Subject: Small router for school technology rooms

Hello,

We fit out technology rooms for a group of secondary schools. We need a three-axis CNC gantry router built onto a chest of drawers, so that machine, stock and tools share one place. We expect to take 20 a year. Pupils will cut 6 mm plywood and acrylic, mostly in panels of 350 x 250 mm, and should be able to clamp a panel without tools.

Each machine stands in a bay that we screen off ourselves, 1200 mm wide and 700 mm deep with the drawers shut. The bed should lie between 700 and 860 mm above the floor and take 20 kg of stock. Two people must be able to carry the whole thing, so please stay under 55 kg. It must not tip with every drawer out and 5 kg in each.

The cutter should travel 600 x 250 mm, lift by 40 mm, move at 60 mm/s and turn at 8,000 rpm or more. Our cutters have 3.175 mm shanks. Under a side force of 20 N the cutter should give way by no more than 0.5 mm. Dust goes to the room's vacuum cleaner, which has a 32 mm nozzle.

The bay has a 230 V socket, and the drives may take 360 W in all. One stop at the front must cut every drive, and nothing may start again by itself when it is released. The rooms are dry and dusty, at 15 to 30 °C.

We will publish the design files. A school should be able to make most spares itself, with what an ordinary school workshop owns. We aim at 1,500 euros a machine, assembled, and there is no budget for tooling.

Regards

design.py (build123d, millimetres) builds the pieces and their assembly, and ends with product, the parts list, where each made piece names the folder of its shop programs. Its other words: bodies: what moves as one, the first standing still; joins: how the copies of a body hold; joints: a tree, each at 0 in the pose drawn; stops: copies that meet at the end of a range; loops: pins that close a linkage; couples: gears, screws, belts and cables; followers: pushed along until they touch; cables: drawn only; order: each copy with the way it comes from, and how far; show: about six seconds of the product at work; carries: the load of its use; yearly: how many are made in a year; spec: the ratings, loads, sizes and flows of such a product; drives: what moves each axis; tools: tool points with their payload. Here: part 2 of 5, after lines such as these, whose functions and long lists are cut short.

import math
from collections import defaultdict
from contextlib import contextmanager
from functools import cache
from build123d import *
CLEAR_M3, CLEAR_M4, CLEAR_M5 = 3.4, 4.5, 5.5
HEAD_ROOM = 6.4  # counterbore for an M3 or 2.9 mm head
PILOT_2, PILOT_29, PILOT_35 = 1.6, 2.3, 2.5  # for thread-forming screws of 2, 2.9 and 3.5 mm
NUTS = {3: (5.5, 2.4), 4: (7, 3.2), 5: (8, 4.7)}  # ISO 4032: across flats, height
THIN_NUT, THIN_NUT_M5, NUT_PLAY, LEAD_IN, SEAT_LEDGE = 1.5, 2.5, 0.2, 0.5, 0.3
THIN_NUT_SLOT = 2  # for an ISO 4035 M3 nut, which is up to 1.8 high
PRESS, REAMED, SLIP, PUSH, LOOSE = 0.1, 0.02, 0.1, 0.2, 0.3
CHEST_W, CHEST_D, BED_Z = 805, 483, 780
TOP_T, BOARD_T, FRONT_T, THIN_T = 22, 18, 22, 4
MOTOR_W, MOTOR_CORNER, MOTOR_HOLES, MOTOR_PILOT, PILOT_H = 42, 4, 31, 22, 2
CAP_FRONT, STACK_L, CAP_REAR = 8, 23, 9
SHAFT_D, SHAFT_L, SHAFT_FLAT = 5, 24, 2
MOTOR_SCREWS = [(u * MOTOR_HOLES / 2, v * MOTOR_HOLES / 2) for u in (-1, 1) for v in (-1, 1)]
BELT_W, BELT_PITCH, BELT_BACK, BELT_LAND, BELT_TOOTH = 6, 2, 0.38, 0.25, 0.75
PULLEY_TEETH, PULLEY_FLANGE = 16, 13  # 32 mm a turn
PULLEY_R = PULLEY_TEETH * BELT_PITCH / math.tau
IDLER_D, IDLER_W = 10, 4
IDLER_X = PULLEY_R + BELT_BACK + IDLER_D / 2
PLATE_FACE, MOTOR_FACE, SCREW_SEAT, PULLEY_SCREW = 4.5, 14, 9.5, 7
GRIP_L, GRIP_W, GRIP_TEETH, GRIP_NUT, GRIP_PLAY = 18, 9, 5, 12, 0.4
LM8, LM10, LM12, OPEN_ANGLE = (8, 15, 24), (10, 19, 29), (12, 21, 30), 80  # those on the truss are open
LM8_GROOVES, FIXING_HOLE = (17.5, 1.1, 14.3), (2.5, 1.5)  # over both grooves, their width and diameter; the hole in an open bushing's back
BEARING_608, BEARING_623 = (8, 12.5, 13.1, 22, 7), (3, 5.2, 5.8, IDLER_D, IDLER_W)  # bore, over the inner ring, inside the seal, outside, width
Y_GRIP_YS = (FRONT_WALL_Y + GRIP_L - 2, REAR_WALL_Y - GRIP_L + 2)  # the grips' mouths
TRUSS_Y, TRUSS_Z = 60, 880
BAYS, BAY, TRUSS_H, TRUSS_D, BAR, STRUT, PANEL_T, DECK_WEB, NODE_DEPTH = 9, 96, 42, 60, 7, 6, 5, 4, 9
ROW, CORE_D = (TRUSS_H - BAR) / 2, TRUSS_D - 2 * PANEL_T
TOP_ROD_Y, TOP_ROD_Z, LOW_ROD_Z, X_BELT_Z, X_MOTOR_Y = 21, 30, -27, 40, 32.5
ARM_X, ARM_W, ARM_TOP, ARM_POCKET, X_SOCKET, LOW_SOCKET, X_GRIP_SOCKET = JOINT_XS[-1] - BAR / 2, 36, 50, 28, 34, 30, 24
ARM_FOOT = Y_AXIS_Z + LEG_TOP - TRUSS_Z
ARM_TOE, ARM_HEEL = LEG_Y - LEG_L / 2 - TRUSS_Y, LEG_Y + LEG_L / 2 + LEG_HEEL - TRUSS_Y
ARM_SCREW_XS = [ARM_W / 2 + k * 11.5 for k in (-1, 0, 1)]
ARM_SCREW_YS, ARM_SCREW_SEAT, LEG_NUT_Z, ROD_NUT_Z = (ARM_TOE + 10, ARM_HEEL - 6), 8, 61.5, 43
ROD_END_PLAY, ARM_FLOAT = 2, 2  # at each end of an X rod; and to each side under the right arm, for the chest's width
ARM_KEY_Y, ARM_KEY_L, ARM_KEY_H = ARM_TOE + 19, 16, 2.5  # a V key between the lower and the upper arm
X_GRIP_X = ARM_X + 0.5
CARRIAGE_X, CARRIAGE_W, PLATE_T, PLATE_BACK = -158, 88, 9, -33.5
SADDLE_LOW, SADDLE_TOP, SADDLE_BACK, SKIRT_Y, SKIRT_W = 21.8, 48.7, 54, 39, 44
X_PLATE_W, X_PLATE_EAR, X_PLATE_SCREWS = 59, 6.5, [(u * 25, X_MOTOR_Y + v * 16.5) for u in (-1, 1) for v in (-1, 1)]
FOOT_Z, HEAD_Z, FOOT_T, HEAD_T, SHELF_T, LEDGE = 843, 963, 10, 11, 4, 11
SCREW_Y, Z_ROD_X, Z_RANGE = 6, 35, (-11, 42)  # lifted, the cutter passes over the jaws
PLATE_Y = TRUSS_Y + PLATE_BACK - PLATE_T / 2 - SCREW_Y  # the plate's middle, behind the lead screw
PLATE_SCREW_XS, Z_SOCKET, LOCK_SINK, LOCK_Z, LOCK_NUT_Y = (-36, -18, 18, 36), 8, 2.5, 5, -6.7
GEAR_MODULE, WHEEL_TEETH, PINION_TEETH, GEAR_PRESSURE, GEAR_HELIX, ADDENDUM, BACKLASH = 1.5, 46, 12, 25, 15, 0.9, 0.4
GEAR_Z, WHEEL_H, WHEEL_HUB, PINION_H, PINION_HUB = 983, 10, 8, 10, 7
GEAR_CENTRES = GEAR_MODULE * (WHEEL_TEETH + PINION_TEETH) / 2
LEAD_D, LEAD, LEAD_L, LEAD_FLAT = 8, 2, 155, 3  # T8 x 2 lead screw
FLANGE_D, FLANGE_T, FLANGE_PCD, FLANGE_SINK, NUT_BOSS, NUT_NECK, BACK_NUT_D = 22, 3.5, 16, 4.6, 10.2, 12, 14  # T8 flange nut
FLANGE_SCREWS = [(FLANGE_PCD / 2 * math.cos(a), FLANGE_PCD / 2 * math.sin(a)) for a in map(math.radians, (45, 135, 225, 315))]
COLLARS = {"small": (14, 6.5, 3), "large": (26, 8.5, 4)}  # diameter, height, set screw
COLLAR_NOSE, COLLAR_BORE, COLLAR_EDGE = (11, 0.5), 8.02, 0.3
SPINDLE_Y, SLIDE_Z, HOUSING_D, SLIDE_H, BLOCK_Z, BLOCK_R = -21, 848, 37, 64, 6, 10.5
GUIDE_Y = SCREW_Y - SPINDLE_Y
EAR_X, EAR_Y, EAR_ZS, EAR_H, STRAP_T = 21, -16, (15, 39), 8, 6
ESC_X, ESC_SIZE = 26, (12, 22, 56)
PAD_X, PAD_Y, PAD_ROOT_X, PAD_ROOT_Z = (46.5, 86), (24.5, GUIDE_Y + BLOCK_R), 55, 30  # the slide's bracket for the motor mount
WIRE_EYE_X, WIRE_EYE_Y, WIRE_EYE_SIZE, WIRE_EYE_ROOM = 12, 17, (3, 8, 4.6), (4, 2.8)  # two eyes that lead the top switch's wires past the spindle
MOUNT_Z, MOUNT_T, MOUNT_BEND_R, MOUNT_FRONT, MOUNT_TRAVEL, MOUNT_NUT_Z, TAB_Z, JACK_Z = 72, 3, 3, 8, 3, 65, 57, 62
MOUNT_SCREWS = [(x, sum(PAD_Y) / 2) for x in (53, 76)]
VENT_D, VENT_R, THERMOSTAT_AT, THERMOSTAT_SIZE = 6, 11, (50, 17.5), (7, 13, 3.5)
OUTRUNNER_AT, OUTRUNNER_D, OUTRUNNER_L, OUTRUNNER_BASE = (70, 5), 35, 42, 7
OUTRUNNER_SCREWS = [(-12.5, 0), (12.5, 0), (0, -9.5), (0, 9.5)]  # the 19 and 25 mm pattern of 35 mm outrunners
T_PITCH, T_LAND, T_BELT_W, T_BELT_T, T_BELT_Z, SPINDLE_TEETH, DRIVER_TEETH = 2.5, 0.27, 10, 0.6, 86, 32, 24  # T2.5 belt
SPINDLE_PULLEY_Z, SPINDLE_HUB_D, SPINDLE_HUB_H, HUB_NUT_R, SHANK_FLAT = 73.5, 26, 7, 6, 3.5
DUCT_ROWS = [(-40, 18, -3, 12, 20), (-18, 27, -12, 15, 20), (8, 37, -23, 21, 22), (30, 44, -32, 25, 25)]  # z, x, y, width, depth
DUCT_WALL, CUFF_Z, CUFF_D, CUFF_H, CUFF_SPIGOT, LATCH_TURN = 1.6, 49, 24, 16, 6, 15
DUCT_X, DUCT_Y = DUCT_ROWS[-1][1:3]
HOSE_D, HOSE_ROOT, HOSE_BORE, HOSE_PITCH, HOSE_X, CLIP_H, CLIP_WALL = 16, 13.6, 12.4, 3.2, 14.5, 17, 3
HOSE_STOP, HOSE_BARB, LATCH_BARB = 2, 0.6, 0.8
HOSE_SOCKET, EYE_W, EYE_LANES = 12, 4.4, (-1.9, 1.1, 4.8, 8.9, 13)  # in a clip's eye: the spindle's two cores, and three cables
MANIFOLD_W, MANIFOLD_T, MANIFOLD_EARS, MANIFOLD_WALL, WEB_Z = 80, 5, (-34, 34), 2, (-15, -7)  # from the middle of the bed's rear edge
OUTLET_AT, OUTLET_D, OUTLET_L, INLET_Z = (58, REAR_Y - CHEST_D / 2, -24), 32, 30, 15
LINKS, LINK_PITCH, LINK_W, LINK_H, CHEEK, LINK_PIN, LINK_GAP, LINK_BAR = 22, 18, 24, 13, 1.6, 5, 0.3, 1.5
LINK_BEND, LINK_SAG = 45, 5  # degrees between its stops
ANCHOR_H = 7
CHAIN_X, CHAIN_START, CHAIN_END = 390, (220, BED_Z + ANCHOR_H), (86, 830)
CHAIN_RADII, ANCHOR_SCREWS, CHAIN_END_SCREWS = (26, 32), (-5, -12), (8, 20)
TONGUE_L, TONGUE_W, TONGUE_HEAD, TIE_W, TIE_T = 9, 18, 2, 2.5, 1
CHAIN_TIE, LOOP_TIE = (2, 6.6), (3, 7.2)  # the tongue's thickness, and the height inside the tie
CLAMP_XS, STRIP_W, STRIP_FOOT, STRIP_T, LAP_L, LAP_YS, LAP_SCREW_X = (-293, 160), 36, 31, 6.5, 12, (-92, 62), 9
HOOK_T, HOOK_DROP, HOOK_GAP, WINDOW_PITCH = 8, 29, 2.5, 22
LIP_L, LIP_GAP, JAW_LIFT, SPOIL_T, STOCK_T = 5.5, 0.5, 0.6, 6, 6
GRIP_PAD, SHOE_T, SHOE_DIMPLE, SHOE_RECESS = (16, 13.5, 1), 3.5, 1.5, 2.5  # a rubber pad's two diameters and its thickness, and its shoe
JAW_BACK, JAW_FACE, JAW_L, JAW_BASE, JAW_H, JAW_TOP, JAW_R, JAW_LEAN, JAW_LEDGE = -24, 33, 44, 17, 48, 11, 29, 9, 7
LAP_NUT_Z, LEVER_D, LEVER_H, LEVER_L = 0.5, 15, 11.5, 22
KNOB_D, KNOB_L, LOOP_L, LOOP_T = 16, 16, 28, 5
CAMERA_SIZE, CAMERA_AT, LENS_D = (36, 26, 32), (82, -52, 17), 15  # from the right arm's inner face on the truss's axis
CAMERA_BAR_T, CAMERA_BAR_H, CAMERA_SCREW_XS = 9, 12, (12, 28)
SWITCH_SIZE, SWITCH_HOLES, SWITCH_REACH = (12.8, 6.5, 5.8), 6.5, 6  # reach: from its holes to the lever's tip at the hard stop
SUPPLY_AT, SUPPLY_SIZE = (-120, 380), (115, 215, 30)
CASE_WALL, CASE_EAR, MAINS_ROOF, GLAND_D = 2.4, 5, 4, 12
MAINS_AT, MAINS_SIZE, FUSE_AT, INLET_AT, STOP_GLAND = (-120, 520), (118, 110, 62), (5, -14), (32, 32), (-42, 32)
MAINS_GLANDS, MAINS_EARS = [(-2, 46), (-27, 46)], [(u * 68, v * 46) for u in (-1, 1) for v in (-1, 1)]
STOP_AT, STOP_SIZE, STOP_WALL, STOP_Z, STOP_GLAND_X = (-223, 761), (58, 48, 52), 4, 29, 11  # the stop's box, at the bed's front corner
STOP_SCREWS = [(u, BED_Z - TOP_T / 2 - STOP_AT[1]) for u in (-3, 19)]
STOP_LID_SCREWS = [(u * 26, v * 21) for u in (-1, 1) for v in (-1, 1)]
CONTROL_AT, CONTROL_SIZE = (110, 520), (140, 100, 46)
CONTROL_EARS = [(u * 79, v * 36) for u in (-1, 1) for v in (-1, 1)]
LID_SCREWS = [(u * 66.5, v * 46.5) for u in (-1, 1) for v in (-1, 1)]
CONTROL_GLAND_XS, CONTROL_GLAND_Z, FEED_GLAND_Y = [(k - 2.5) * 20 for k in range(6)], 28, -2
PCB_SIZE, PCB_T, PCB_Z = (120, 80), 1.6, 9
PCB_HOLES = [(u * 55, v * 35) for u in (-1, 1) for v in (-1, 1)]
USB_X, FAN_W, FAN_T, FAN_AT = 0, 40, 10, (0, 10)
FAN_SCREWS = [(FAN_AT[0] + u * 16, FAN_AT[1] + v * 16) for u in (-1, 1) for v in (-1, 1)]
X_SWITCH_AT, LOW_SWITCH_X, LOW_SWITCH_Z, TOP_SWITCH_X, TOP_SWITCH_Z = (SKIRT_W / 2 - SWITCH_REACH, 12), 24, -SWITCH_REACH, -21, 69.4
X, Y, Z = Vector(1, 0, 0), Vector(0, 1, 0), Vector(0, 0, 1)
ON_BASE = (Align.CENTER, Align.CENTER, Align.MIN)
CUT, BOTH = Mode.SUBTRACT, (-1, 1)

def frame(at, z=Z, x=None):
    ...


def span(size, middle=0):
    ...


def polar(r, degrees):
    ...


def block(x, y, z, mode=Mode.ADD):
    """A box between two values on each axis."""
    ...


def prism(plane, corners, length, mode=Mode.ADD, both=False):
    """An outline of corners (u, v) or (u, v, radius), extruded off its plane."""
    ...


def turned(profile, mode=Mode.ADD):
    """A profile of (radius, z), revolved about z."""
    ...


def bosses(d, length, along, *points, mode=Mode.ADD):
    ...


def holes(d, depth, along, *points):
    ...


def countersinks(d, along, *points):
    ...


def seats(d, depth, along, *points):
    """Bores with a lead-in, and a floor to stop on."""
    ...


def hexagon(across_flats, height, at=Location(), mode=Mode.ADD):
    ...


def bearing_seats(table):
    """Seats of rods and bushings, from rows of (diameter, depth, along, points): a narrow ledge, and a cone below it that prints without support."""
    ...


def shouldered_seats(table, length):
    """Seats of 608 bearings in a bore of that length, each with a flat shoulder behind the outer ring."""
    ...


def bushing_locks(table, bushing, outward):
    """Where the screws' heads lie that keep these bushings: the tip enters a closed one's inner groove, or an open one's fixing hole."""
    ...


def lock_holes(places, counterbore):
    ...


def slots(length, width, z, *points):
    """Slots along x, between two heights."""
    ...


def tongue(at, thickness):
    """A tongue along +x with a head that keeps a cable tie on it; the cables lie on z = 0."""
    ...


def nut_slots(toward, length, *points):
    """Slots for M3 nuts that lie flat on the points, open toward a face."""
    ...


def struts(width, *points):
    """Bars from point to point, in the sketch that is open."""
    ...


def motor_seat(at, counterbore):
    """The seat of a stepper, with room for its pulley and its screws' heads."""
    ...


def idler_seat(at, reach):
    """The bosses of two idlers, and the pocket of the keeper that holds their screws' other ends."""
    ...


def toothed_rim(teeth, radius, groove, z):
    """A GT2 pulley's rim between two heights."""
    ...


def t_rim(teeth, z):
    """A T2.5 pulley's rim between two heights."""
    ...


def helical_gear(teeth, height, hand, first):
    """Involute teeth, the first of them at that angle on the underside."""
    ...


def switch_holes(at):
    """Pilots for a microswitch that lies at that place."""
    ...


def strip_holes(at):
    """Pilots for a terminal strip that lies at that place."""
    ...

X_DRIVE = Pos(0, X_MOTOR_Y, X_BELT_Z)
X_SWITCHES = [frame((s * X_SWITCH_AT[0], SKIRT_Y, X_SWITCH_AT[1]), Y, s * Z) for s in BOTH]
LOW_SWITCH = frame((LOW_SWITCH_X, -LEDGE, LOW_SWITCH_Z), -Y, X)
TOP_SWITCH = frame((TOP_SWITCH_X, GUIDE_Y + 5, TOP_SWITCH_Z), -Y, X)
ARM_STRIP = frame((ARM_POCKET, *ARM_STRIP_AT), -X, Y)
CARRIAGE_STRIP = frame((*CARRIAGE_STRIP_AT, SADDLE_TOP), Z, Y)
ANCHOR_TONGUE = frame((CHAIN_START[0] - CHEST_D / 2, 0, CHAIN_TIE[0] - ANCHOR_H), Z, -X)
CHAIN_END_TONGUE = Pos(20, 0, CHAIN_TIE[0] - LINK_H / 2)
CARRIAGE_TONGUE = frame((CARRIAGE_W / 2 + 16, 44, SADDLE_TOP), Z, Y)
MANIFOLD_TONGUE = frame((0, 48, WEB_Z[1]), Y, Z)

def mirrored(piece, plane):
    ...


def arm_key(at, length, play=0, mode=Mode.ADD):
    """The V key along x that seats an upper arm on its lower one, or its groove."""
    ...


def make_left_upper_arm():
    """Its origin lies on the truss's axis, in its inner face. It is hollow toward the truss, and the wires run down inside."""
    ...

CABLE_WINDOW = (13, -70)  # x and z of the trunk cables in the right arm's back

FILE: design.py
@cache
def make_right_upper_arm():
    """It also takes the chain's end, its cables, a terminal strip and the camera bar. Its foot is slotted, and is tightened with the gantry at a Y bracket."""
    feet, seat = [(x, y) for x in ARM_SCREW_XS for y in ARM_SCREW_YS], ARM_FOOT + ARM_SCREW_SEAT
    with BuildPart() as arm:
        mirror(make_left_upper_arm(), about=Plane.YZ)
        slots(3 + 2 * ARM_FLOAT, CLEAR_M3, (ARM_FOOT, seat), *feet)
        slots(5.6 + 2 * ARM_FLOAT, HEAD_ROOM, (seat, seat + 20), *feet)
        for x in ARM_SCREW_XS:
            block(span(5.6 + 2 * ARM_FLOAT, x), (ARM_SCREW_YS[1], ARM_HEEL), (seat, seat + 20), CUT)
        arm_key((ARM_W / 2, ARM_KEY_Y, ARM_FOOT), ARM_KEY_L + 2 * ARM_FLOAT, PUSH, CUT)
        block(span(14, CABLE_WINDOW[0]), (TRUSS_D / 2 - 8, TRUSS_D / 2 + 2), span(10, CABLE_WINDOW[1]), CUT)
        holes(PILOT_29, 7, -Y, *((x, TRUSS_D / 2, CHAIN_END[1] - TRUSS_Z) for x in CHAIN_END_SCREWS))
        holes(PILOT_29, 11, Y, *((x, -TRUSS_D / 2, CAMERA_AT[2]) for x in CAMERA_SCREW_XS))
        holes(5, ARM_W - ARM_POCKET, -X, (ARM_W, 0, 0))
        strip_holes(ARM_STRIP)
    return arm.part


@cache
def make_dog():
    """It trips an X switch, and is the carriage's hard stop. A key between two struts keeps it from turning."""
    lean = math.atan2(BAY / 4, 2 * ROW)
    apex, low = -(STRUT + PUSH) / 2 / math.sin(lean), -13.5
    with BuildPart() as dog:
        block((-6, 14), (low, BAR / 2), (0, 16))
        prism(Plane.XY, [(0, apex, 0.5), *((s * (apex - low) * math.tan(lean), low) for s in BOTH)], 1 - PANEL_T)
        holes(3.2, 16, Z, (0, 0, 0))
        holes(6, 10, -Z, (0, 0, 16))
    return dog.part


@cache
def make_camera_bar():
    with BuildPart() as bar:
        with BuildSketch(Plane.XZ):
            with Locations(((CAMERA_AT[0] + 14) / 2, 0)):
                RectangleRounded(CAMERA_AT[0], CAMERA_BAR_H, 2)
        extrude(amount=CAMERA_BAR_T)
        holes(3.2, CAMERA_BAR_T, -Y, *((x, 0, 0) for x in CAMERA_SCREW_XS))
        holes(CLEAR_M4, CAMERA_BAR_T, -Y, (CAMERA_AT[0], 0, 0))
    return bar.part


# ---------------------------------------------------------------- carriage

CARRIAGE_SEATS = [(LM12[1], LM12[2], -s * X, [(s * CARRIAGE_W / 2, v * TOP_ROD_Y, TOP_ROD_Z) for v in BOTH]) for s in BOTH]
CARRIAGE_LOCKS = bushing_locks(CARRIAGE_SEATS, LM12, (Z, Z))


@cache
def make_carriage():
    """The upright plate, and the saddle that rides on the two top rods. Its origin lies on the truss's axis."""
    front, low, high, half = PLATE_BACK - PLATE_T, FOOT_Z - TRUSS_Z, HEAD_Z - TRUSS_Z, CARRIAGE_W / 2
    tie = CARRIAGE_TONGUE.position
    with BuildPart() as carriage:
        prism(Plane.YZ, [(front, low), (PLATE_BACK, low), (PLATE_BACK, SADDLE_LOW), (SADDLE_BACK, SADDLE_LOW, 3), (SADDLE_BACK, SADDLE_TOP, 2), (PLATE_BACK, SADDLE_TOP, 1.5), (PLATE_BACK, high), (front, high)], half, both=True)
        block(span(SKIRT_W), (SKIRT_Y - 5, SKIRT_Y), (4, SADDLE_LOW))
        block(span(14), (front, front + 0.8), (low, high), CUT)  # room for the lead nut's flange
        prism(Plane.XZ.offset(-tie.Y), [(half, tie.Z - 16), (tie.X + TONGUE_W / 2, tie.Z - 5), (tie.X + TONGUE_W / 2, tie.Z), (half, tie.Z)], 6)
        tongue(CARRIAGE_TONGUE, LOOP_TIE[0])
        bearing_seats(CARRIAGE_SEATS)
        lock_holes(CARRIAGE_LOCKS, 5)
        holes(LM12[0] + 3, CARRIAGE_W, X, *((-half, v * TOP_ROD_Y, TOP_ROD_Z) for v in BOTH))
        for v in BOTH:
            block(span(CARRIAGE_W), span(10, v * TOP_ROD_Y), (SADDLE_LOW, TOP_ROD_Z), CUT)
        block(span(CARRIAGE_W), span(6), span(BELT_W + 2.5, X_BELT_Z), CUT)
        for width, reach in ((2 * IDLER_X + IDLER_D + 5, TOP_ROD_Y), (PULLEY_FLANGE + 3, X_MOTOR_Y)):
            block(span(width), (-3, reach), (SADDLE_LOW, X_BELT_Z + PLATE_FACE), CUT)
        motor_seat(X_DRIVE, 3.5)
        idler_seat(X_DRIVE, X_MOTOR_Y)
        holes(PILOT_29, 7.2, -Z, *((x, y, SADDLE_TOP) for x, y in X_PLATE_SCREWS))
        for z, along in ((low, Z), (high, -Z)):
            holes(PILOT_29, 13, along, *((x, PLATE_BACK - PLATE_T / 2, z) for x in PLATE_SCREW_XS))
        for at in X_SWITCHES:
            switch_holes(at)
        strip_holes(CARRIAGE_STRIP)
    return carriage.part


@cache
def make_x_motor_plate():
    """The X motor and its pulley lift out on it, with the carriage on its rods."""
    with BuildPart() as plate:
        block(span(X_PLATE_W), span(MOTOR_W, X_MOTOR_Y), (SADDLE_TOP, SADDLE_TOP + X_PLATE_EAR))
        fillet(plate.edges().filter_by(Axis.Z), 2)
        block(span(MOTOR_W + 0.6), span(MOTOR_W, X_MOTOR_Y), (X_BELT_Z + MOTOR_FACE, SADDLE_TOP + X_PLATE_EAR), CUT)
        motor_seat(X_DRIVE, 3.5)
        holes(3.2, X_PLATE_EAR, Z, *((x, y, SADDLE_TOP) for x, y in X_PLATE_SCREWS))
    return plate.part


def screw_seat(into):
    return [(BEARING_608[3] - PRESS, BEARING_608[4], into, [(0, 0, 0)])]


def z_rod_seats(into):
    return [(LM8[0] + REAMED, Z_SOCKET, into, [(s * Z_ROD_X, 0, 0) for s in BOTH])]


def rod_ledge(into, thickness):
    """Head and foot alike, from their face at z = 0: the sockets of the Z rods, with slots for their lock screws' nuts, a 608 seat and the plate's screws."""
    locks = [(s * Z_ROD_X, -LEDGE, into.Z * LOCK_Z) for s in BOTH]
    bosses(BEARING_608[3] + 3.2, thickness, into, (0, 0, 0))
    for d, depth, way, points in z_rod_seats(into):
        seats(d, depth, way, *points)
    holes(HEAD_ROOM, LOCK_SINK, Y, *locks)
    holes(3.2, LEDGE, Y, *locks)
    for x, _, z in locks:
        block(span(NUTS[3][0] + NUT_PLAY, x), (LOCK_NUT_Y, LOCK_NUT_Y + THIN_NUT_SLOT), (z - 3.3, max(into.Z * thickness, 0)), CUT)
    shouldered_seats(screw_seat(into), thickness)
    holes(3.2, thickness, into, *((x, PLATE_Y, 0) for x in PLATE_SCREW_XS))
    countersinks(6.2, -into, *((x, PLATE_Y, into.Z * thickness) for x in PLATE_SCREW_XS))


FOOT_ROD = (TRUSS_Y - SCREW_Y, TRUSS_Z + LOW_ROD_Z - FOOT_Z)
FOOT_SEATS = [(LM10[1], LM10[2], -s * X, [(s * CARRIAGE_W / 2, *FOOT_ROD)]) for s in BOTH]
FOOT_LOCKS = bushing_locks(FOOT_SEATS, LM10, [-Z])


@cache
def make_carriage_foot():
    """It holds the Z rods' lower ends, and reaches under the truss to the low rod. Its origin lies on the lead screw."""
    (y, z), back, web, lip = FOOT_ROD, PLATE_Y + PLATE_T / 2, 14, 17.6
    with BuildPart() as foot:
        prism(Plane.YZ, [(-LEDGE, 0), (-LEDGE, -FOOT_T), (y - 4, -FOOT_T), (y + 13, -1, 6), (y + 13, lip), (y - 13, lip), (y - 13, web), (back, web), (back, 0)], CARRIAGE_W / 2, both=True)
        bearing_seats(FOOT_SEATS)
        lock_holes(FOOT_LOCKS, FOOT_T)
        holes(LM10[0] + 3, CARRIAGE_W, X, (-CARRIAGE_W / 2, y, z))
        block(span(CARRIAGE_W), span(9, y), (z, lip), CUT)
        rod_ledge(-Z, FOOT_T)
        switch_holes(LOW_SWITCH)
    return foot.part


@cache
def make_carriage_head():
    """It holds the Z rods' upper ends; the Z motor hangs from its shelf"""
    back, half, rib = PLATE_Y + PLATE_T / 2, CARRIAGE_W / 2, MOTOR_W / 2 + 0.5
    tail, screws = GEAR_CENTRES + MOTOR_W / 2, [(u, GEAR_CENTRES + v, HEAD_T) for u, v in MOTOR_SCREWS]
    trip = SLIDE_Z + TOP_SWITCH_Z + SWITCH_REACH + Z_RANGE[1] - HEAD_Z
    with BuildPart() as head:
        prism(Plane.XY, [(-half, -LEDGE, 3), (half, -LEDGE, 3), (half, back), (-half, back)], HEAD_T)
        block(span(2 * rib), (back, tail), (HEAD_T - SHELF_T, HEAD_T))
        for x in (rib, -rib - 3):
            prism(Plane.YZ.offset(x), [(back, 0), (tail, HEAD_T - SHELF_T), (tail, HEAD_T), (back, HEAD_T)], 3)
        block(span(SWITCH_SIZE[0] + 2, TOP_SWITCH_X), (-2, BLOCK_R + 1), (0, trip), CUT)
        rod_ledge(Z, HEAD_T)
        holes(MOTOR_PILOT + 0.4, SHELF_T, -Z, (0, GEAR_CENTRES, HEAD_T))
        holes(CLEAR_M3, SHELF_T, -Z, *screws)
        countersinks(6.8, -Z, *screws)
    return head.part


@cache
def make_z_wheel():
    with BuildPart() as wheel:
        helical_gear(WHEEL_TEETH, WHEEL_H, -1, 90)
        holes(56, WHEEL_H, Z, (0, 0, WHEEL_HUB))
        with BuildSketch():
            Circle((LEAD_D + PUSH) / 2)
            with Locations((LEAD_FLAT + PUSH / 2, 0)):
                Rectangle(LEAD_D, LEAD_D, align=(Align.MIN, Align.CENTER), mode=CUT)
            with PolarLocations(18, 5):
                Circle(7)
        extrude(amount=WHEEL_H, mode=CUT)
    return wheel.part


PINION_D, PINION_HUB_D, PINION_NUT, PINION_SCREW_Z = GEAR_MODULE * PINION_TEETH, 14.8, 3.7, -PINION_HUB / 2
PINION_BORE = [(SHAFT_D + REAMED, PINION_H + PINION_HUB + 3, Z, [(0, 0, -PINION_HUB)])]


@cache
def make_z_pinion():
    with BuildPart() as pinion:
        helical_gear(PINION_TEETH, PINION_H, 1, 270 + 180 / PINION_TEETH)
        bosses(PINION_HUB_D, PINION_HUB, -Z, (0, 0, 0))
        seats(SHAFT_D + REAMED, PINION_H + PINION_HUB, Z, (0, 0, -PINION_HUB))
        holes(CLEAR_M3, PINION_D, X, (0, 0, PINION_SCREW_Z))
        block((PINION_NUT + THIN_NUT - THIN_NUT_SLOT, PINION_NUT + THIN_NUT), span(NUTS[3][0] + NUT_PLAY), (-PINION_HUB, PINION_SCREW_Z + 3.3), CUT)
    return pinion.part


def collar(d, height, screw):
    """Its nose bears on a bearing's inner ring alone."""
    bore, (nose_d, nose), edge = COLLAR_BORE / 2, COLLAR_NOSE, COLLAR_EDGE
    with BuildPart() as ring:
        turned([(bore, 0), (nose_d / 2, 0), (nose_d / 2, nose), (d / 2 - edge, nose), (d / 2, nose + edge), (d / 2, height - edge), (d / 2 - edge, height), (bore, height)])
        holes(screw, d, X, (0, 0, (height + nose) / 2))
    return ring.part


@cache
def make_small_collar():
    return collar(*COLLARS["small"])


@cache
def make_spindle_collar():
    return collar(*COLLARS["large"])


# ---------------------------------------------------------------- slide, spindle and suction

SLIDE_SEATS = [(LM8[1], LM8[2], along, [(s * Z_ROD_X, GUIDE_Y, z) for s in BOTH]) for z, along in ((BLOCK_Z, Z), (SLIDE_H, -Z))]
SLIDE_LOCKS = bushing_locks(SLIDE_SEATS, LM8, [Vector(polar(1, 90 + s * 60)) for s in BOTH])
SPINDLE_SEATS = [(BEARING_608[3] - PRESS, BEARING_608[4], along, [(0, 0, z)]) for z, along in ((0, Z), (SLIDE_H, -Z))]  # for 608-2RZ, whose seals don't rub
LEAD_NUT_Z = SLIDE_H - FLANGE_SINK


@cache
def make_slide():
    """The spindle's housing, in one with the block that rides on the Z rods. The top switch's post is the upper hard stop."""
    face = GUIDE_Y - BLOCK_R
    with BuildPart() as slide:
        with BuildSketch(Plane.XY.offset(BLOCK_Z)):
            with Locations((0, GUIDE_Y)):
                SlotCenterToCenter(2 * Z_ROD_X, 2 * BLOCK_R)
            with Locations((45, GUIDE_Y)):
                RectangleRounded(20, 2 * BLOCK_R, 3)
            with Locations((0, face / 2 + 1)):
                Rectangle(HOUSING_D, face + 2)
        extrude(amount=SLIDE_H - BLOCK_Z)
        bosses(HOUSING_D, SLIDE_H, Z, (0, 0, 0))
        block(span(HOUSING_D), (GUIDE_Y - LEDGE - 2, GUIDE_Y), (0, BLOCK_Z), CUT)
        for s in BOTH:
            for z in EAR_ZS:
                block((0, s * (EAR_X + 6)), (EAR_Y, EAR_Y + 9), span(EAR_H, z))
        block((0, ESC_X + ESC_SIZE[0] / 2), (EAR_Y + 9, face), (BLOCK_Z, BLOCK_Z + 2))
        block(span(SWITCH_SIZE[0], TOP_SWITCH_X), (GUIDE_Y + 5, GUIDE_Y + BLOCK_R), (SLIDE_H - 1, TOP_SWITCH_Z + SWITCH_REACH))
        prism(Plane.XZ.offset(-PAD_Y[1]), [(PAD_X[0], 0), (PAD_ROOT_X, 0), (PAD_ROOT_X, PAD_ROOT_Z), (PAD_X[0], PAD_ROOT_Z - PAD_ROOT_X + PAD_X[0])], 2 * BLOCK_R, CUT)  # room for the cable chain
        prism(Plane.XZ.offset(-PAD_Y[1]), [(PAD_X[0], PAD_ROOT_Z), (PAD_ROOT_X, PAD_ROOT_Z), (PAD_X[1], TAB_Z), (PAD_X[1], MOUNT_Z), (PAD_X[0], MOUNT_Z)], PAD_Y[1] - PAD_Y[0])
        holes(CLEAR_M3, 11, -Z, *((x, y, MOUNT_Z) for x, y in MOUNT_SCREWS))
        nut_slots(Y, BLOCK_R, *((x, y, MOUNT_NUT_Z) for x, y in MOUNT_SCREWS))
        bearing_seats(SLIDE_SEATS)
        lock_holes(SLIDE_LOCKS, 16)
        for lock in (at.position for at in SLIDE_LOCKS):
            block(span(HEAD_ROOM, lock.X), (GUIDE_Y + BLOCK_R - 1.5, GUIDE_Y + BLOCK_R), span(HEAD_ROOM, lock.Z), CUT)
        shouldered_seats(SPINDLE_SEATS, SLIDE_H)
        holes(LM8[0] + 3, SLIDE_H + 10, Z, *((s * Z_ROD_X, GUIDE_Y, 0) for s in BOTH))
        holes(FLANGE_D + 0.6, FLANGE_SINK, -Z, (0, GUIDE_Y, SLIDE_H))
        block(span(FLANGE_D + 0.6), (GUIDE_Y, GUIDE_Y + BLOCK_R), (LEAD_NUT_Z, SLIDE_H), CUT)
        seats(NUT_BOSS + 0.2, NUT_NECK, -Z, (0, GUIDE_Y, LEAD_NUT_Z))
        holes(BACK_NUT_D + 1.4, LEAD_NUT_Z - NUT_NECK, Z, (0, GUIDE_Y, 0))
        holes(PILOT_29, 10, -Z, *((u, GUIDE_Y + v, LEAD_NUT_Z) for u, v in FLANGE_SCREWS))
        holes(PILOT_29, 9, Y, *((s * EAR_X, EAR_Y, z) for s in BOTH for z in EAR_ZS))
        switch_holes(TOP_SWITCH)
        with Locations(*((s * WIRE_EYE_X, WIRE_EYE_Y, SLIDE_H) for s in BOTH)):
            Box(*WIRE_EYE_SIZE, align=ON_BASE)
            Box(WIRE_EYE_SIZE[0], *WIRE_EYE_ROOM, align=ON_BASE, mode=CUT)
    return slide.part


VENTS = [polar(VENT_R, 45 + 90 * k) for k in range(4)]
TAB_X = PAD_X[1] + MOUNT_BEND_R + MOUNT_T
JACK_AT = (TAB_X, sum(PAD_Y) / 2, JACK_Z)


def mount_outline(end):
    """The motor mount in the flat, with its tab as far as that x."""
    neck = PAD_X[1] - MOUNT_T
    with BuildSketch() as plate:
        with Locations(OUTRUNNER_AT):
            Circle(OUTRUNNER_D / 2)
        Polygon((PAD_X[0], MOUNT_FRONT), (neck, MOUNT_FRONT), (neck, PAD_Y[0]), (end, PAD_Y[0]), (end, PAD_Y[1]), (PAD_X[0], PAD_Y[1]), align=None)
        fillet(plate.vertices().group_by(Axis.X)[0], 2)
        with Locations(OUTRUNNER_AT):
            Circle(4.5, mode=CUT)
            with Locations(*VENTS):
                Circle(VENT_D / 2, mode=CUT)
            with Locations(*OUTRUNNER_SCREWS):
                Circle(CLEAR_M3 / 2, mode=CUT)
        with Locations(*MOUNT_SCREWS):
            SlotCenterToCenter(MOUNT_TRAVEL, CLEAR_M3, mode=CUT)
    return plate.sketch


@cache
def make_motor_mount():
    """The outrunner hangs from it, breathes through it and sheds heat into it. A jack screw in its tab tensions the belt, and keeps it so."""
    knee = (PAD_X[1], MOUNT_Z - MOUNT_BEND_R)
    with BuildPart() as mount:
        extrude(Pos(0, 0, MOUNT_Z) * mount_outline(PAD_X[1]), MOUNT_T)
        with BuildSketch(Plane.XZ.offset(-PAD_Y[1])):
            with Locations(knee):
                Circle(MOUNT_BEND_R + MOUNT_T)
                Circle(MOUNT_BEND_R, mode=CUT)
                Rectangle(TAB_X, TAB_X, align=Align.MIN, mode=Mode.INTERSECT)
            with Locations((TAB_X, knee[1])):
                Rectangle(MOUNT_T, knee[1] - TAB_Z, align=Align.MAX)
        extrude(amount=PAD_Y[1] - PAD_Y[0])
        holes(3, MOUNT_T, -X, JACK_AT)
    return mount.part


PULLEY_H = T_BELT_Z + T_BELT_W / 2 + 0.5 - SPINDLE_PULLEY_Z
PULLEY_BORE = [(BEARING_608[0] + REAMED, PULLEY_H + 4, Z, [(0, 0, 0)])]


@cache
def make_spindle_pulley():
    """Its two set screws lie opposite, so that it runs in balance; one bears on the shank's flat. Their nuts lie in slots, behind the hub's wall."""
    flats, height = (size + NUT_PLAY for size in NUTS[3])
    with BuildPart() as pulley:
        bosses(SPINDLE_HUB_D, SPINDLE_HUB_H, Z, (0, 0, 0))
        t_rim(SPINDLE_TEETH, (SPINDLE_HUB_H, PULLEY_H))
        seats(BEARING_608[0] + REAMED, PULLEY_H, Z, (0, 0, 0))
        for s in BOTH:
            holes(CLEAR_M3, SPINDLE_HUB_D, s * X, (0, 0, SPINDLE_HUB_H / 2))
            block((s * (HUB_NUT_R - NUT_PLAY), s * (HUB_NUT_R - NUT_PLAY + height)), span(flats), (0, SPINDLE_HUB_H / 2 + 3.3), CUT)
    return pulley.part


def duct_loft(wall, mode):
    sections = []
    for z, x, y, width, depth in DUCT_ROWS:
        with BuildSketch(Plane((x, y, z))) as section:
            Ellipse(width / 2 - wall, depth / 2 - wall)
        sections.append(section.sketch)
    loft(sections, mode=mode)


@cache
def make_right_duct():
    """It narrows from the hose to a mouth beside the cutter. Two straps screw to the slide, and two latches hold the hose's cuff."""
    z, _, _, d, _ = DUCT_ROWS[-1]
    top, r, barb = CUFF_Z + CUFF_H + LOOSE, d / 2 + 0.8, CUFF_D / 2 - LATCH_BARB
    with BuildPart() as duct:
        duct_loft(0, Mode.ADD)
        bosses(d, CUFF_Z - z, Z, (DUCT_X, DUCT_Y, z))
        for ear, reach in zip(EAR_ZS, (38, 44)):
            block((EAR_X - 5, reach), (EAR_Y - STRAP_T, EAR_Y), span(EAR_H, ear))
            block((reach - 11, reach), (EAR_Y - 9, EAR_Y), span(EAR_H, ear))
        for turn in (LATCH_TURN, 180 + LATCH_TURN):
            plane = Plane((DUCT_X, DUCT_Y, 0), x_dir=(*polar(1, turn), 0), z_dir=(*polar(1, turn - 90), 0))
            prism(plane, [(r - 2, z + 0.5), (r + 2.2, z + 3), (r + 2.2, top - 5), (r, top - 5), (r, z + 7), (r - 2, z + 7)], 4.5, both=True)
            prism(plane, [(r, top - 6), (r + 3, top - 6), (r + 3, top + 3), (r, top + 3), (barb, top + 0.8), (barb, top), (r, top)], 6, both=True)
        duct_loft(DUCT_WALL, CUT)
        holes(d - 2 * DUCT_WALL, CUFF_Z - z, Z, (DUCT_X, DUCT_Y, z))
        holes(CLEAR_M3, STRAP_T, -Y, *((EAR_X, EAR_Y, ear) for ear in EAR_ZS))
    return duct.part


@cache
def make_left_duct():
    return mirrored(make_right_duct(), Plane.YZ)


def hose_barb(at, bore):
    """A ring in a socket of that bore, which snaps into one of the hose's grooves."""
    tip = HOSE_D / 2 - HOSE_BARB
    with BuildSketch(Plane.XZ) as section:
        Polygon((tip, 0.1), (tip, -0.1), (bore / 2 + 0.2, tip - bore / 2 - 0.3), (bore / 2 + 0.2, bore / 2 - tip + 0.3), align=None)
    add(at * revolve(section.sketch, Axis.Z, mode=Mode.PRIVATE))


@cache
def make_cuff():
    spigot, outer, bore = DUCT_ROWS[-1][3] / 2 - DUCT_WALL - LOOSE / 2, CUFF_D / 2, (HOSE_D + LOOSE) / 2
    with BuildPart() as cuff:
        turned([(HOSE_BORE / 2, 0), (spigot - 1.5, -CUFF_SPIGOT), (spigot - LEAD_IN, -CUFF_SPIGOT), (spigot, LEAD_IN - CUFF_SPIGOT), (spigot, 0), (outer - 0.4, 0), (outer, 0.4), (outer, CUFF_H), (bore + LEAD_IN, CUFF_H), (bore, CUFF_H - LEAD_IN), (bore, HOSE_STOP)])
        hose_barb(Pos(0, 0, HOSE_STOP + 2.5 * HOSE_PITCH), 2 * bore)
    return cuff.part


@cache
def make_hose_clip():
    """Two rings, open behind, that pinch the hoses, and an eye between them into which the leads and cables snap."""
    first, last = EYE_LANES[0] - 1.5, EYE_LANES[-1] + EYE_W / 2
    with BuildPart() as clip:
        with BuildSketch():
            with GridLocations(2 * HOSE_X, 0, 2, 1):
                Circle(HOSE_D / 2 + CLIP_WALL)
            RectangleRounded(14, 13, 2)
            with Locations((0, last / 2 + 1)):
                RectangleRounded(2 * EYE_W, last + 2, 1.5)
            with Locations((0, (first + last) / 2)):
                RectangleRounded(EYE_W, last - first, 1.5, mode=CUT)
            with Locations((0, last)):
                Rectangle(2.6, 2 * EYE_W, mode=CUT)
            with GridLocations(2 * HOSE_X, 0, 2, 1):
                Circle((HOSE_D - LOOSE) / 2, mode=CUT)
                Rectangle(HOSE_D - 1.6, HOSE_D, align=(Align.CENTER, Align.MIN), mode=CUT)
        extrude(amount=CLIP_H / 2, both=True)
    return clip.part


HOSE_INLETS = [(s * HOSE_X, OUTLET_AT[1], INLET_Z) for s in BOTH]


@cache
def make_manifold():
    """It is screwed to the bed's rear edge, and both hoses stand in it. Its socket takes the 32 mm nozzle of a workshop vacuum."""
    (mouth, y, z), left, tie = OUTLET_AT, -MANIFOLD_W / 2, MANIFOLD_TONGUE.position
    with BuildPart() as manifold:
        prism(Plane.YZ, [(0, WEB_Z[0]), (y, WEB_Z[0]), (y, WEB_Z[1]), (MANIFOLD_T, WEB_Z[1], 2), (MANIFOLD_T, TOP_T / 2 - 2), (0, TOP_T / 2 - 2)], MANIFOLD_W / 2, both=True)
        bosses(OUTLET_D + 2 * MANIFOLD_WALL, mouth - left, -X, OUTLET_AT)
        bosses(HOSE_D + 5, INLET_Z - z, -Z, *HOSE_INLETS)
        tongue(MANIFOLD_TONGUE, LOOP_TIE[0])
        block(span(TONGUE_W + 2), (tie.Y, tie.Y + 9), WEB_Z, CUT)
        holes(OUTLET_D - 2 * MANIFOLD_WALL, mouth + HOSE_X + HOSE_D / 2, -X, OUTLET_AT)
        seats(OUTLET_D, OUTLET_L, -X, OUTLET_AT)
        holes(HOSE_BORE, INLET_Z - z, -Z, *HOSE_INLETS)
        seats(HOSE_D + LOOSE, HOSE_SOCKET, -Z, *HOSE_INLETS)
        for inlet in HOSE_INLETS:
            hose_barb(Pos(inlet) * Pos(0, 0, 1.5 * HOSE_PITCH - HOSE_SOCKET), HOSE_D + LOOSE)
        holes(3.8, MANIFOLD_T, Y, *((x, 0, 0) for x in MANIFOLD_EARS))
    return manifold.part


# ---------------------------------------------------------------- cable chain

LINK_ROOM = LINK_W - 4 * CHEEK - 2 * LINK_GAP


def cheeks(y, pivot, root):
    """Two side plates between the distances y from the middle, round about the pivot and reaching to the root."""
    with BuildSketch(Plane.XZ.offset(y[0]), Plane.XZ.offset(-y[1])) as plates:
        with Locations((pivot, 0)):
            Circle(LINK_H / 2)
        with Locations(((pivot + root) / 2, 0)):
            Rectangle(abs(root - pivot), LINK_H)
    extrude(plates.sketch, y[1] - y[0], dir=-Y)


def pin_end(pivot, root):
    inner = LINK_ROOM / 2 + CHEEK
    cheeks((LINK_ROOM / 2, inner), pivot, root)
    with Locations(*(frame((pivot, s * inner, 0), s * Y) for s in BOTH)):
        Cone(LINK_PIN / 2, LINK_PIN / 2 - 0.2, LINK_GAP + 0.8, align=ON_BASE)


def eye_end(pivot, root):
    cheeks((LINK_W / 2 - CHEEK, LINK_W / 2), pivot, root)
    holes(LINK_PIN + LINK_GAP, LINK_W, Y, (pivot, -LINK_W / 2, 0))


@cache
def make_chain_link():
    """It is hooked over one pin of the link before, and sprung over the other. The floors meet when the chain sags a little past straight, the roofs at its tightest bend."""
    clear = LINK_H / 2 + LINK_GAP
    stop = lambda degrees: LINK_H / 2 * math.tan(math.radians(degrees / 2))
    with BuildPart() as link:
        eye_end(0, LINK_PITCH - clear)
        pin_end(LINK_PITCH, clear)
        for z, gap in (((-LINK_H / 2, LINK_BAR - LINK_H / 2), stop(LINK_SAG)), ((LINK_H / 2 - LINK_BAR, LINK_H / 2), stop(LINK_BEND))):
            block((gap, LINK_PITCH - gap), span(LINK_ROOM - 2 * LINK_GAP), z)
            block((clear, LINK_PITCH - gap), span(LINK_ROOM + CHEEK), z)
            block((clear, LINK_PITCH - clear), span(LINK_W - CHEEK), z)
    return link.part


@cache
def make_chain_anchor():
    tail = CHAIN_START[0] - CHEST_D / 2
    with BuildPart() as anchor:
        pin_end(0, tail)
        for s in BOTH:
            block((tail, -LINK_H / 2 - 0.8), (s * LINK_ROOM / 2, s * (LINK_W / 2 + 1)), (-ANCHOR_H, LINK_H / 2))
        block((tail, -0.5), span(LINK_ROOM + 2 * CHEEK), (-ANCHOR_H, LINK_BAR - LINK_H / 2))
        tongue(ANCHOR_TONGUE, CHAIN_TIE[0])
        holes(3.2, ANCHOR_H, Z, *((u, 0, -ANCHOR_H) for u in ANCHOR_SCREWS))
        countersinks(6, -Z, *((u, 0, LINK_BAR - LINK_H / 2) for u in ANCHOR_SCREWS))
    return anchor.part


CHAIN_END_FACE, CHAIN_END_T = TRUSS_Y + TRUSS_D / 2 - CHAIN_END[0], 6


@cache
def make_chain_end():
    """The chain's moving end, on a bar that screws to the back of the right arm."""
    reach, root, length = CHAIN_X - ARM_X, LINK_H / 2 + 3, CHAIN_END_TONGUE.position.X
    with BuildPart() as end:
        eye_end(0, length)
        block((root, length), span(LINK_W), span(LINK_H))
        block((root, length), span(LINK_ROOM + 1), span(LINK_H - 2 * LINK_BAR), CUT)
        tongue(CHAIN_END_TONGUE, CHAIN_TIE[0])
        block((CHAIN_END_FACE, CHAIN_END_FACE + CHAIN_END_T), (reach - CHAIN_END_SCREWS[1] - 5, CHEEK - LINK_W / 2), span(LINK_H))
        prism(Plane.XY, [(root, -LINK_W / 2), (length, -LINK_W / 2), (root, reach)], LINK_H / 2, both=True)
        holes(3.2, CHAIN_END_T, X, *((CHAIN_END_FACE, reach - x, 0) for x in CHAIN_END_SCREWS))
    return end.part


# ---------------------------------------------------------------- work clamps

# The work lies on a spoil board between the four jaws. Each rail is pushed against it until it springs, and is locked so:
# its knob presses a rubber pad on each edge of the bed. The pads let it stand a little askew for thicker or thinner work.

def dovetail(lift=0, height=STRIP_T):
    """The rail's section, or the groove of a jaw that stands so far above the bed when it is tight."""
    half = lambda z: (STRIP_FOOT + (STRIP_W - STRIP_FOOT) * (z + lift) / STRIP_T) / 2
    return [(s * half(0), 0) for s in BOTH] + [(-s * half(height), height, 0.6) for s in BOTH]


def strip(start, end, laps, upper):
    """A length of clamp rail with two rows of windows, and half laps in its upper or lower half."""
    count = int((end - start - 2 * LAP_L - 8) // WINDOW_PITCH)
    prism(Plane.XZ.offset(-end), dovetail(), end - start)
    with BuildSketch(Plane((0, (start + end) / 2, 0))) as windows:
        for s in BOTH:
            with Locations((s * 8, 0)), GridLocations(0, WINDOW_PITCH, 1, count):
                Triangle(a=15, b=11, c=11, rotation=s * 90)
    extrude(windows.sketch, STRIP_T, mode=CUT)
    for y in laps:
        screws = lambda z: [(s * LAP_SCREW_X, y, z) for s in BOTH]
        block(span(STRIP_W), span(LAP_L, y), (0, STRIP_T / 2) if upper else (STRIP_T / 2, STRIP_T), CUT)
        holes(CLEAR_M3, STRIP_T, Z, *screws(0))
        if upper:
            countersinks(6.8, -Z, *screws(STRIP_T))
        else:
            for point in screws(0):
                hexagon(NUTS[3][0] + NUT_PLAY, LAP_NUT_Z + THIN_NUT, Pos(point), CUT)

HOOK_FACE, REAR_HOOK_FACE = -CHEST_D / 2 - HOOK_GAP, CHEST_D / 2 + GRIP_PAD[2]


def hook(face, s):
    """Down the bed's front (-1) or rear (1) edge; its lip beneath the bed keeps it from riding up."""
    block(span(STRIP_FOOT), (face, face + s * HOOK_T), (-HOOK_DROP, 1))
    block(span(STRIP_FOOT), (face, s * (CHEST_D / 2 - LIP_L)), (-HOOK_DROP, -TOP_T - LIP_GAP))


@cache
def make_front_strip():
    with BuildPart() as rail:
        strip(HOOK_FACE - HOOK_T, LAP_YS[0] + LAP_L / 2, LAP_YS[:1], True)
        hook(HOOK_FACE, -1)
        holes(CLEAR_M5, HOOK_T, -Y, (0, HOOK_FACE, -TOP_T / 2))
        holes(GRIP_PAD[0] + 2 * LOOSE, SHOE_RECESS, -Y, (0, HOOK_FACE, -TOP_T / 2))
        hexagon(NUTS[5][0] + NUT_PLAY, SHOE_RECESS + THIN_NUT_M5, frame((0, HOOK_FACE, -TOP_T / 2), -Y, Z), CUT)
    return rail.part


@cache
def make_middle_strip():
    with BuildPart() as rail:
        strip(LAP_YS[0] - LAP_L / 2, LAP_YS[1] + LAP_L / 2, LAP_YS, False)
    return rail.part


@cache
def make_rear_strip():
    with BuildPart() as rail:
        strip(LAP_YS[1] - LAP_L / 2, REAR_HOOK_FACE + HOOK_T, LAP_YS[1:], True)
        hook(REAR_HOOK_FACE, 1)
    return rail.part


@cache
def make_shoe():
    """It carries the front pad; the knob's stud turns in its dimple."""
    with BuildPart() as shoe:
        bosses(GRIP_PAD[0], SHOE_T, Z, (0, 0, 0))
        seats(5 + LOOSE, SHOE_DIMPLE, -Z, (0, 0, SHOE_T))
    return shoe.part


def jaw(face):
    """It rides on the rail's dovetail; its stud bears on the rail and lifts it until the dovetail is tight."""
    back = face[-1][0] - JAW_TOP
    with BuildPart() as body:
        prism(Plane.XZ, [(JAW_BACK, JAW_BASE), (JAW_BACK, 0), *face, (back, JAW_H), (back, JAW_BASE, JAW_R)], JAW_L / 2, both=True)
        prism(Plane.XZ, dovetail(JAW_LIFT, STRIP_T + LOOSE), JAW_L / 2, CUT, both=True)
        holes(LEVER_D + 3, JAW_H, Z, (0, 0, JAW_BASE + 1))
        holes(CLEAR_M4, JAW_H, Z, (0, 0, 0))
        hexagon(NUTS[4][0] + NUT_PLAY, NUTS[4][1] + 1, Pos(0, 0, STRIP_T), CUT)
    return body.part


@cache
def make_front_jaw():
    return jaw([(JAW_FACE, 0), (JAW_FACE, JAW_H)])


@cache
def make_rear_jaw():
    """Its ledge reaches under the work, level with the spoil board. Its leaning face holds the work down by its upper edge, in line with the front jaw."""
    ledge = SPOIL_T - JAW_LIFT
    face = lambda z: (JAW_FACE + (z - ledge - STOCK_T) * math.tan(math.radians(JAW_LEAN)), z)
    return jaw([(JAW_FACE + JAW_LEDGE, 0), (JAW_FACE + JAW_LEDGE, ledge), face(ledge), face(JAW_H)])


STUD_LS, NUT_SUNK, LEVER_Z = {4: 25, 5: 22}, 1, JAW_BASE + 2.5
KNOB_GAP = 3  # left to tighten


def stud_socket(d, depth):
    """A hexagon for the two nuts that are jammed on a stud, and room for the stud's end."""
    hexagon(NUTS[d][0] + NUT_PLAY, NUT_SUNK + 2 * NUTS[d][1] + LOOSE, mode=CUT)
    holes(d + LOOSE, depth, Z, (0, 0, 0))


@cache
def make_jaw_lever():
    """A key that sits on its stud's nuts. Where it meets the jaw, it is lifted and set back by a flat or more."""
    with BuildPart() as lever:
        bosses(LEVER_D, LEVER_H, Z, (0, 0, 0))
        with BuildSketch(Plane.XY.offset(LEVER_H)):
            struts(10, (0, 0), (LEVER_L - 5, 0))
        extrude(amount=-6)
        stud_socket(4, LEVER_H)
    return lever.part


@cache
def make_loop_knob():
    with BuildPart() as knob:
        bosses(KNOB_D, KNOB_L, Z, (0, 0, 0))
        with BuildSketch(Plane.XY.offset(KNOB_L)):
            struts(12, (0, 0), (LOOP_L - 8, 0))
            with Locations((LOOP_L - 7.5, 0)):
                Circle(7.5)
                Circle(4.8, mode=CUT)
            with Locations((LOOP_L - 13, 0)):
                SlotCenterToCenter(8, 6.4, mode=CUT)
        extrude(amount=-LOOP_T)
        stud_socket(5, KNOB_L - 3)
    return knob.part


# ---------------------------------------------------------------- electric boxes

def case(size, ears):
    """A block as large as that room and four walls round it, still solid, and the ears that screw it to the chest."""
    with BuildSketch() as plan:
        RectangleRounded(size[0] + 2 * CASE_WALL, size[1] + 2 * CASE_WALL, 4)
    extrude(plan.sketch, size[2])
    with BuildSketch() as tabs:
        with Locations(*((x - math.copysign(3, x), y) for x, y in ears)):
            RectangleRounded(18, 12, 3)
    extrude(tabs.sketch, CASE_EAR)
    holes(3.8, CASE_EAR, Z, *ears)


def vents(plane, count, length):
    with BuildSketch(plane) as slots:
        with GridLocations(6, 0, count, 1):
            SlotOverall(length, 3, rotation=90)
    extrude(slots.sketch, CASE_WALL, both=True, mode=CUT)


INLET_CUT, INLET_SCREWS, INLET_PAD = (31, 27), 36, 4


@cache
def make_mains_cover():
    """It covers the supply's terminals, and carries the inlet and the spindle's fuse."""
    width, length, height = MAINS_SIZE
    with BuildPart() as cover:
        case(MAINS_SIZE, MAINS_EARS)
        block(span(width), span(length), (0, height - MAINS_ROOF), CUT)
        block(span(SUPPLY_SIZE[0] + 1), span(10, -length / 2), (0, SUPPLY_SIZE[2] + 0.5), CUT)
        block((width / 2 - INLET_PAD, width / 2), span(INLET_CUT[0] + 6, INLET_AT[0]), (INLET_AT[1] - 23, height - MAINS_ROOF))
        block(span(20, width / 2), span(INLET_CUT[0] + 0.4, INLET_AT[0]), span(INLET_CUT[1] + 0.4, INLET_AT[1]), CUT)
        holes(PILOT_29, 10, -X, *((width / 2 + CASE_WALL, INLET_AT[0], INLET_AT[1] + s * INLET_SCREWS / 2) for s in BOTH))
        holes(GLAND_D + 0.3, CASE_WALL, X, *((width / 2, y, z) for y, z in MAINS_GLANDS))
        holes(GLAND_D + 0.3, CASE_WALL, Y, (STOP_GLAND[0], length / 2, STOP_GLAND[1]))
        holes(GLAND_D + 0.3, MAINS_ROOF, -Z, (*FUSE_AT, height))
    return cover.part


STOP_FACE = -STOP_SIZE[0] / 2 - STOP_WALL


def stop_outline(height):
    with BuildSketch() as plan:
        with Locations(((CASE_WALL - STOP_WALL) / 2, 0)):
            RectangleRounded(STOP_SIZE[0] + STOP_WALL + CASE_WALL, STOP_SIZE[1] + 2 * CASE_WALL, 4)
    extrude(plan.sketch, height)


@cache
def make_stop_box():
    """It is screwed to the bed's right edge, and turns the stop button to the operator."""
    width, length, height = STOP_SIZE
    with BuildPart() as box:
        stop_outline(height)
        block(span(width), span(length), (STOP_WALL, height), CUT)
        bosses(8, height, Z, *STOP_LID_SCREWS)
        holes(PILOT_29, 9, -Z, *((u, v, height) for u, v in STOP_LID_SCREWS))
        holes(3.8, STOP_WALL, Z, *STOP_SCREWS)
        holes(22.4, STOP_WALL, X, (STOP_FACE, 0, STOP_Z))  # for a 22 mm head, IEC 60947-5-1
        holes(GLAND_D + 0.3, CASE_WALL, -Y, (STOP_GLAND_X, -length / 2, STOP_Z))
    return box.part


@cache
def make_stop_lid():
    with BuildPart() as lid:
        stop_outline(CASE_WALL)
        holes(CLEAR_M3, CASE_WALL, Z, *STOP_LID_SCREWS)
    return lid.part


@cache
def make_control_box():
    width, length, height = CONTROL_SIZE
    with BuildPart() as box:
        case(CONTROL_SIZE, CONTROL_EARS)
        block(span(width), span(length), (CASE_WALL, height), CUT)
        bosses(9, height, Z, *LID_SCREWS)
        holes(PILOT_29, 9, -Z, *((u, v, height) for u, v in LID_SCREWS))
        bosses(7, PCB_Z, Z, *PCB_HOLES)
        holes(PILOT_29, 8.2, -Z, *((u, v, PCB_Z) for u, v in PCB_HOLES))
        holes(GLAND_D + 0.3, CASE_WALL, Y, *((x, length / 2, CONTROL_GLAND_Z) for x in CONTROL_GLAND_XS))
        holes(GLAND_D + 0.3, CASE_WALL, -X, (-width / 2, FEED_GLAND_Y, CONTROL_GLAND_Z))
        prism(Plane.XZ.offset(length / 2), [(USB_X - 8, 5), (USB_X + 8, 5), (USB_X + 8, 22), (USB_X, 30), (USB_X - 8, 22)], CASE_WALL, CUT)  # for a USB mini-B plug
        vents(Plane.YZ.shift_origin((0, 0, 26)).offset(width / 2), 11, 26)
    return box.part


@cache
def make_control_lid():
    with BuildPart() as lid:
        with BuildSketch():
            RectangleRounded(CONTROL_SIZE[0] + 2 * CASE_WALL, CONTROL_SIZE[1] + 2 * CASE_WALL, 4)
        extrude(amount=CASE_WALL)
        with BuildSketch(Plane((*FAN_AT, 0))):
            with GridLocations(5, 0, 7, 1):
                Rectangle(3, FAN_W)
            Circle(FAN_W / 2 - 1.5, mode=Mode.INTERSECT)
        extrude(amount=CASE_WALL, mode=CUT)
        holes(CLEAR_M3, CASE_WALL, Z, *LID_SCREWS, *FAN_SCREWS)
    return lid.part


@cache
def make_controller_board():
    with BuildPart() as board:
        with BuildSketch():
            Rectangle(*PCB_SIZE)
            with Locations(*PCB_HOLES):
                Circle(1.6, mode=CUT)
        extrude(amount=PCB_T)
    return board.part

# ---------------------------------------------------------------- bought parts

def shank(d, length, pointed):
    return [(0, -length), (0.1 * d, -length), (d / 2, 0.8 * d - length)] if pointed else [(0, -length), (0.38 * d, -length), (d / 2, 0.12 * d - length)]


def cross_recess(d, top):
    with Locations((0, 0, top)):
        for turn in (0, 90):
            Box(d, d / 4, 0.9 * d, rotation=(0, 0, turn), mode=CUT)


@cache
def make_pan_screw(d, length, head_d, head_h, pointed=False):
    with BuildPart() as screw:
        turned([*shank(d, length, pointed), (d / 2, 0), (head_d / 2, 0), (head_d / 2, 0.45 * head_h), (0.44 * head_d, 0.75 * head_h), (0.3 * head_d, head_h), (0, head_h)])
        cross_recess(d, head_h)
    return screw.part


def make_tapping_screw(d, length):
    return make_pan_screw(d, length, round(1.9 * d, 1), round(0.83 * d, 1), True)


def make_machine_screw(d, length):
    return make_pan_screw(d, length, *{3: (5.6, 2.4), 4: (8, 3.1)}[d])


@cache
def make_cap_screw(d, length):
    with BuildPart() as screw:
        turned([*shank(d, length, False), (d / 2, 0), (2.75, 0), (2.75, d - 0.3), (2.5, d), (0, d)])
        hexagon(2.5, d, Pos(0, 0, 1.35), CUT)
    return screw.part


@cache
def make_countersunk_screw(d, length, wood=False):
    head_d = 2 * d if wood else 2.24 * d
    with BuildPart() as screw:
        turned([*shank(d, length, wood), (d / 2, (d - head_d) / 2), (head_d / 2, 0), (0, 0)])
        cross_recess(d, 0) if wood else hexagon(2, -1.3, mode=CUT)
    return screw.part


@cache
def make_stud(d, length):
    with BuildPart() as stud:
        turned([*shank(d, length, False), (d / 2, 0), (0, 0)])
    return stud.part


@cache
def make_set_screw(d, length):
    with BuildPart() as screw:
        turned([*shank(d, length, False), (d / 2, 0), (0, 0)])
        hexagon(d / 2, -0.39 * length, mode=CUT)
    return screw.part


@cache
def make_nut(d, across_flats, height):
    with BuildPart() as nut:
        hexagon(across_flats, height)
        holes(d, height, Z, (0, 0, 0))
    return nut.part


@cache
def make_lock_nut():
    with BuildPart() as nut:
        add(make_nut(3, *NUTS[3]))
        turned([(1.5, 2.4), (2.6, 2.4), (2.2, 4), (1.5, 4)])
    return nut.part


@cache
def make_cable_tie(thickness, height):
    """Drawn tight round a tongue of that thickness and the cables on it."""
    with BuildPart() as tie:
        with BuildSketch(Plane.YZ):
            with Locations((0, height / 2 - thickness)):
                RectangleRounded(TONGUE_W + 2 * TIE_T, height + 2 * TIE_T, TIE_T)
                Rectangle(TONGUE_W, height, mode=CUT)
        extrude(amount=TIE_W / 2, both=True)
    return tie.part


@cache
def make_tube(bore, outside, start, end):
    """Washers, inserts, dowels, bearing rings, the spacer and the springs."""
    with BuildPart() as tube:
        turned([(bore / 2, start), (outside / 2, start), (outside / 2, end), (bore / 2, end)])
    return tube.part


@cache
def make_bushing(bore, outside, length, opening=0):
    """Sunk below z = 0; an open one has its gap toward +x."""
    with BuildPart() as bushing:
        turned([(bore / 2 + 0.02, 0), (outside / 2 - 0.3, 0), (outside / 2, -0.3), (outside / 2, 0.3 - length), (outside / 2 - 0.3, -length), (bore / 2 + 0.02, -length)])
        if opening:
            prism(Plane.XY, [(0, 0), polar(outside, -opening / 2), polar(outside, opening / 2)], -length, CUT)
            holes(*FIXING_HOLE, X, (-outside / 2, 0, -length / 2))
        else:
            over, width, root = LM8_GROOVES
            for s in BOTH:
                low, high = span(width, (s * (over - width) - length) / 2)
                turned([(root / 2, low), (outside, low), (outside, high), (root / 2, high)], CUT)
    return bushing.part


@cache
def make_rubber_pad():
    base, face, thickness = GRIP_PAD
    with BuildPart() as pad:
        turned([(0, -thickness), (face / 2, -thickness), (base / 2, 0), (0, 0)])
    return pad.part


def motor_slice(start, length):
    """The stepper's face lies on z = 0, its body above and its shaft below."""
    with BuildSketch(Plane.XY.offset(start)) as section:
        Rectangle(MOTOR_W, MOTOR_W)
        chamfer(section.vertices(), MOTOR_CORNER)
    extrude(section.sketch, length)


ROTOR_D, MOTOR_L = 22, CAP_FRONT + STACK_L + CAP_REAR


@cache
def make_stepper_front():
    with BuildPart() as cap:
        motor_slice(0, CAP_FRONT)
        bosses(MOTOR_PILOT, PILOT_H, -Z, (0, 0, 0))
        holes(SHAFT_D + SLIP, CAP_FRONT + PILOT_H, Z, (0, 0, -PILOT_H))
        holes(3, 4.5, Z, *MOTOR_SCREWS)
    return cap.part


@cache
def make_stepper_stator():
    with BuildPart() as stack:
        motor_slice(CAP_FRONT, STACK_L)
        holes(ROTOR_D + 0.4, MOTOR_L, Z, (0, 0, 0))
    return stack.part


@cache
def make_stepper_rear():
    """Its keyed socket points to +y."""
    with BuildPart() as cap:
        motor_slice(CAP_FRONT + STACK_L, CAP_REAR)
        block(span(16), (0, MOTOR_W / 2 + 4), (MOTOR_L - CAP_REAR, MOTOR_L - 1))
        holes(SHAFT_D + SLIP, CAP_REAR - 2, Z, (0, 0, MOTOR_L - CAP_REAR))
    return cap.part


@cache
def make_stepper_rotor():
    with BuildPart() as rotor:
        bosses(SHAFT_D, SHAFT_L + MOTOR_L - 2.2, Z, (0, 0, -SHAFT_L))
        bosses(ROTOR_D, STACK_L - 0.4, Z, (0, 0, CAP_FRONT + 0.2))
        block((SHAFT_FLAT, SHAFT_D), span(SHAFT_D), (-SHAFT_L, -3), CUT)
    return rotor.part


@cache
def make_gt2_pulley():
    half = BELT_W / 2 + 0.5
    with BuildPart() as pulley:
        toothed_rim(PULLEY_TEETH, PULLEY_R - BELT_LAND, 1.15, (-half, half))
        bosses(PULLEY_FLANGE, 1, -Z, (0, 0, -half))
        bosses(PULLEY_FLANGE, 6, Z, (0, 0, half))
        holes(SHAFT_D, 20, Z, (0, 0, -5))
        holes(3, PULLEY_FLANGE, X, (0, 0, PULLEY_SCREW))
    return pulley.part


# Each axis belt is one length, fast at both ends. Its loop round the pulley travels along it with the motor,
# so it is drawn as a straight run on the fixed side and a plain loop on the moving side
X_BELT_TEETH = round(2 * X_GRIP_X / BELT_PITCH) + 2 * GRIP_TEETH
Y_BELT_TEETH = round((Y_GRIP_YS[1] - Y_GRIP_YS[0]) / BELT_PITCH) + 2 * GRIP_TEETH
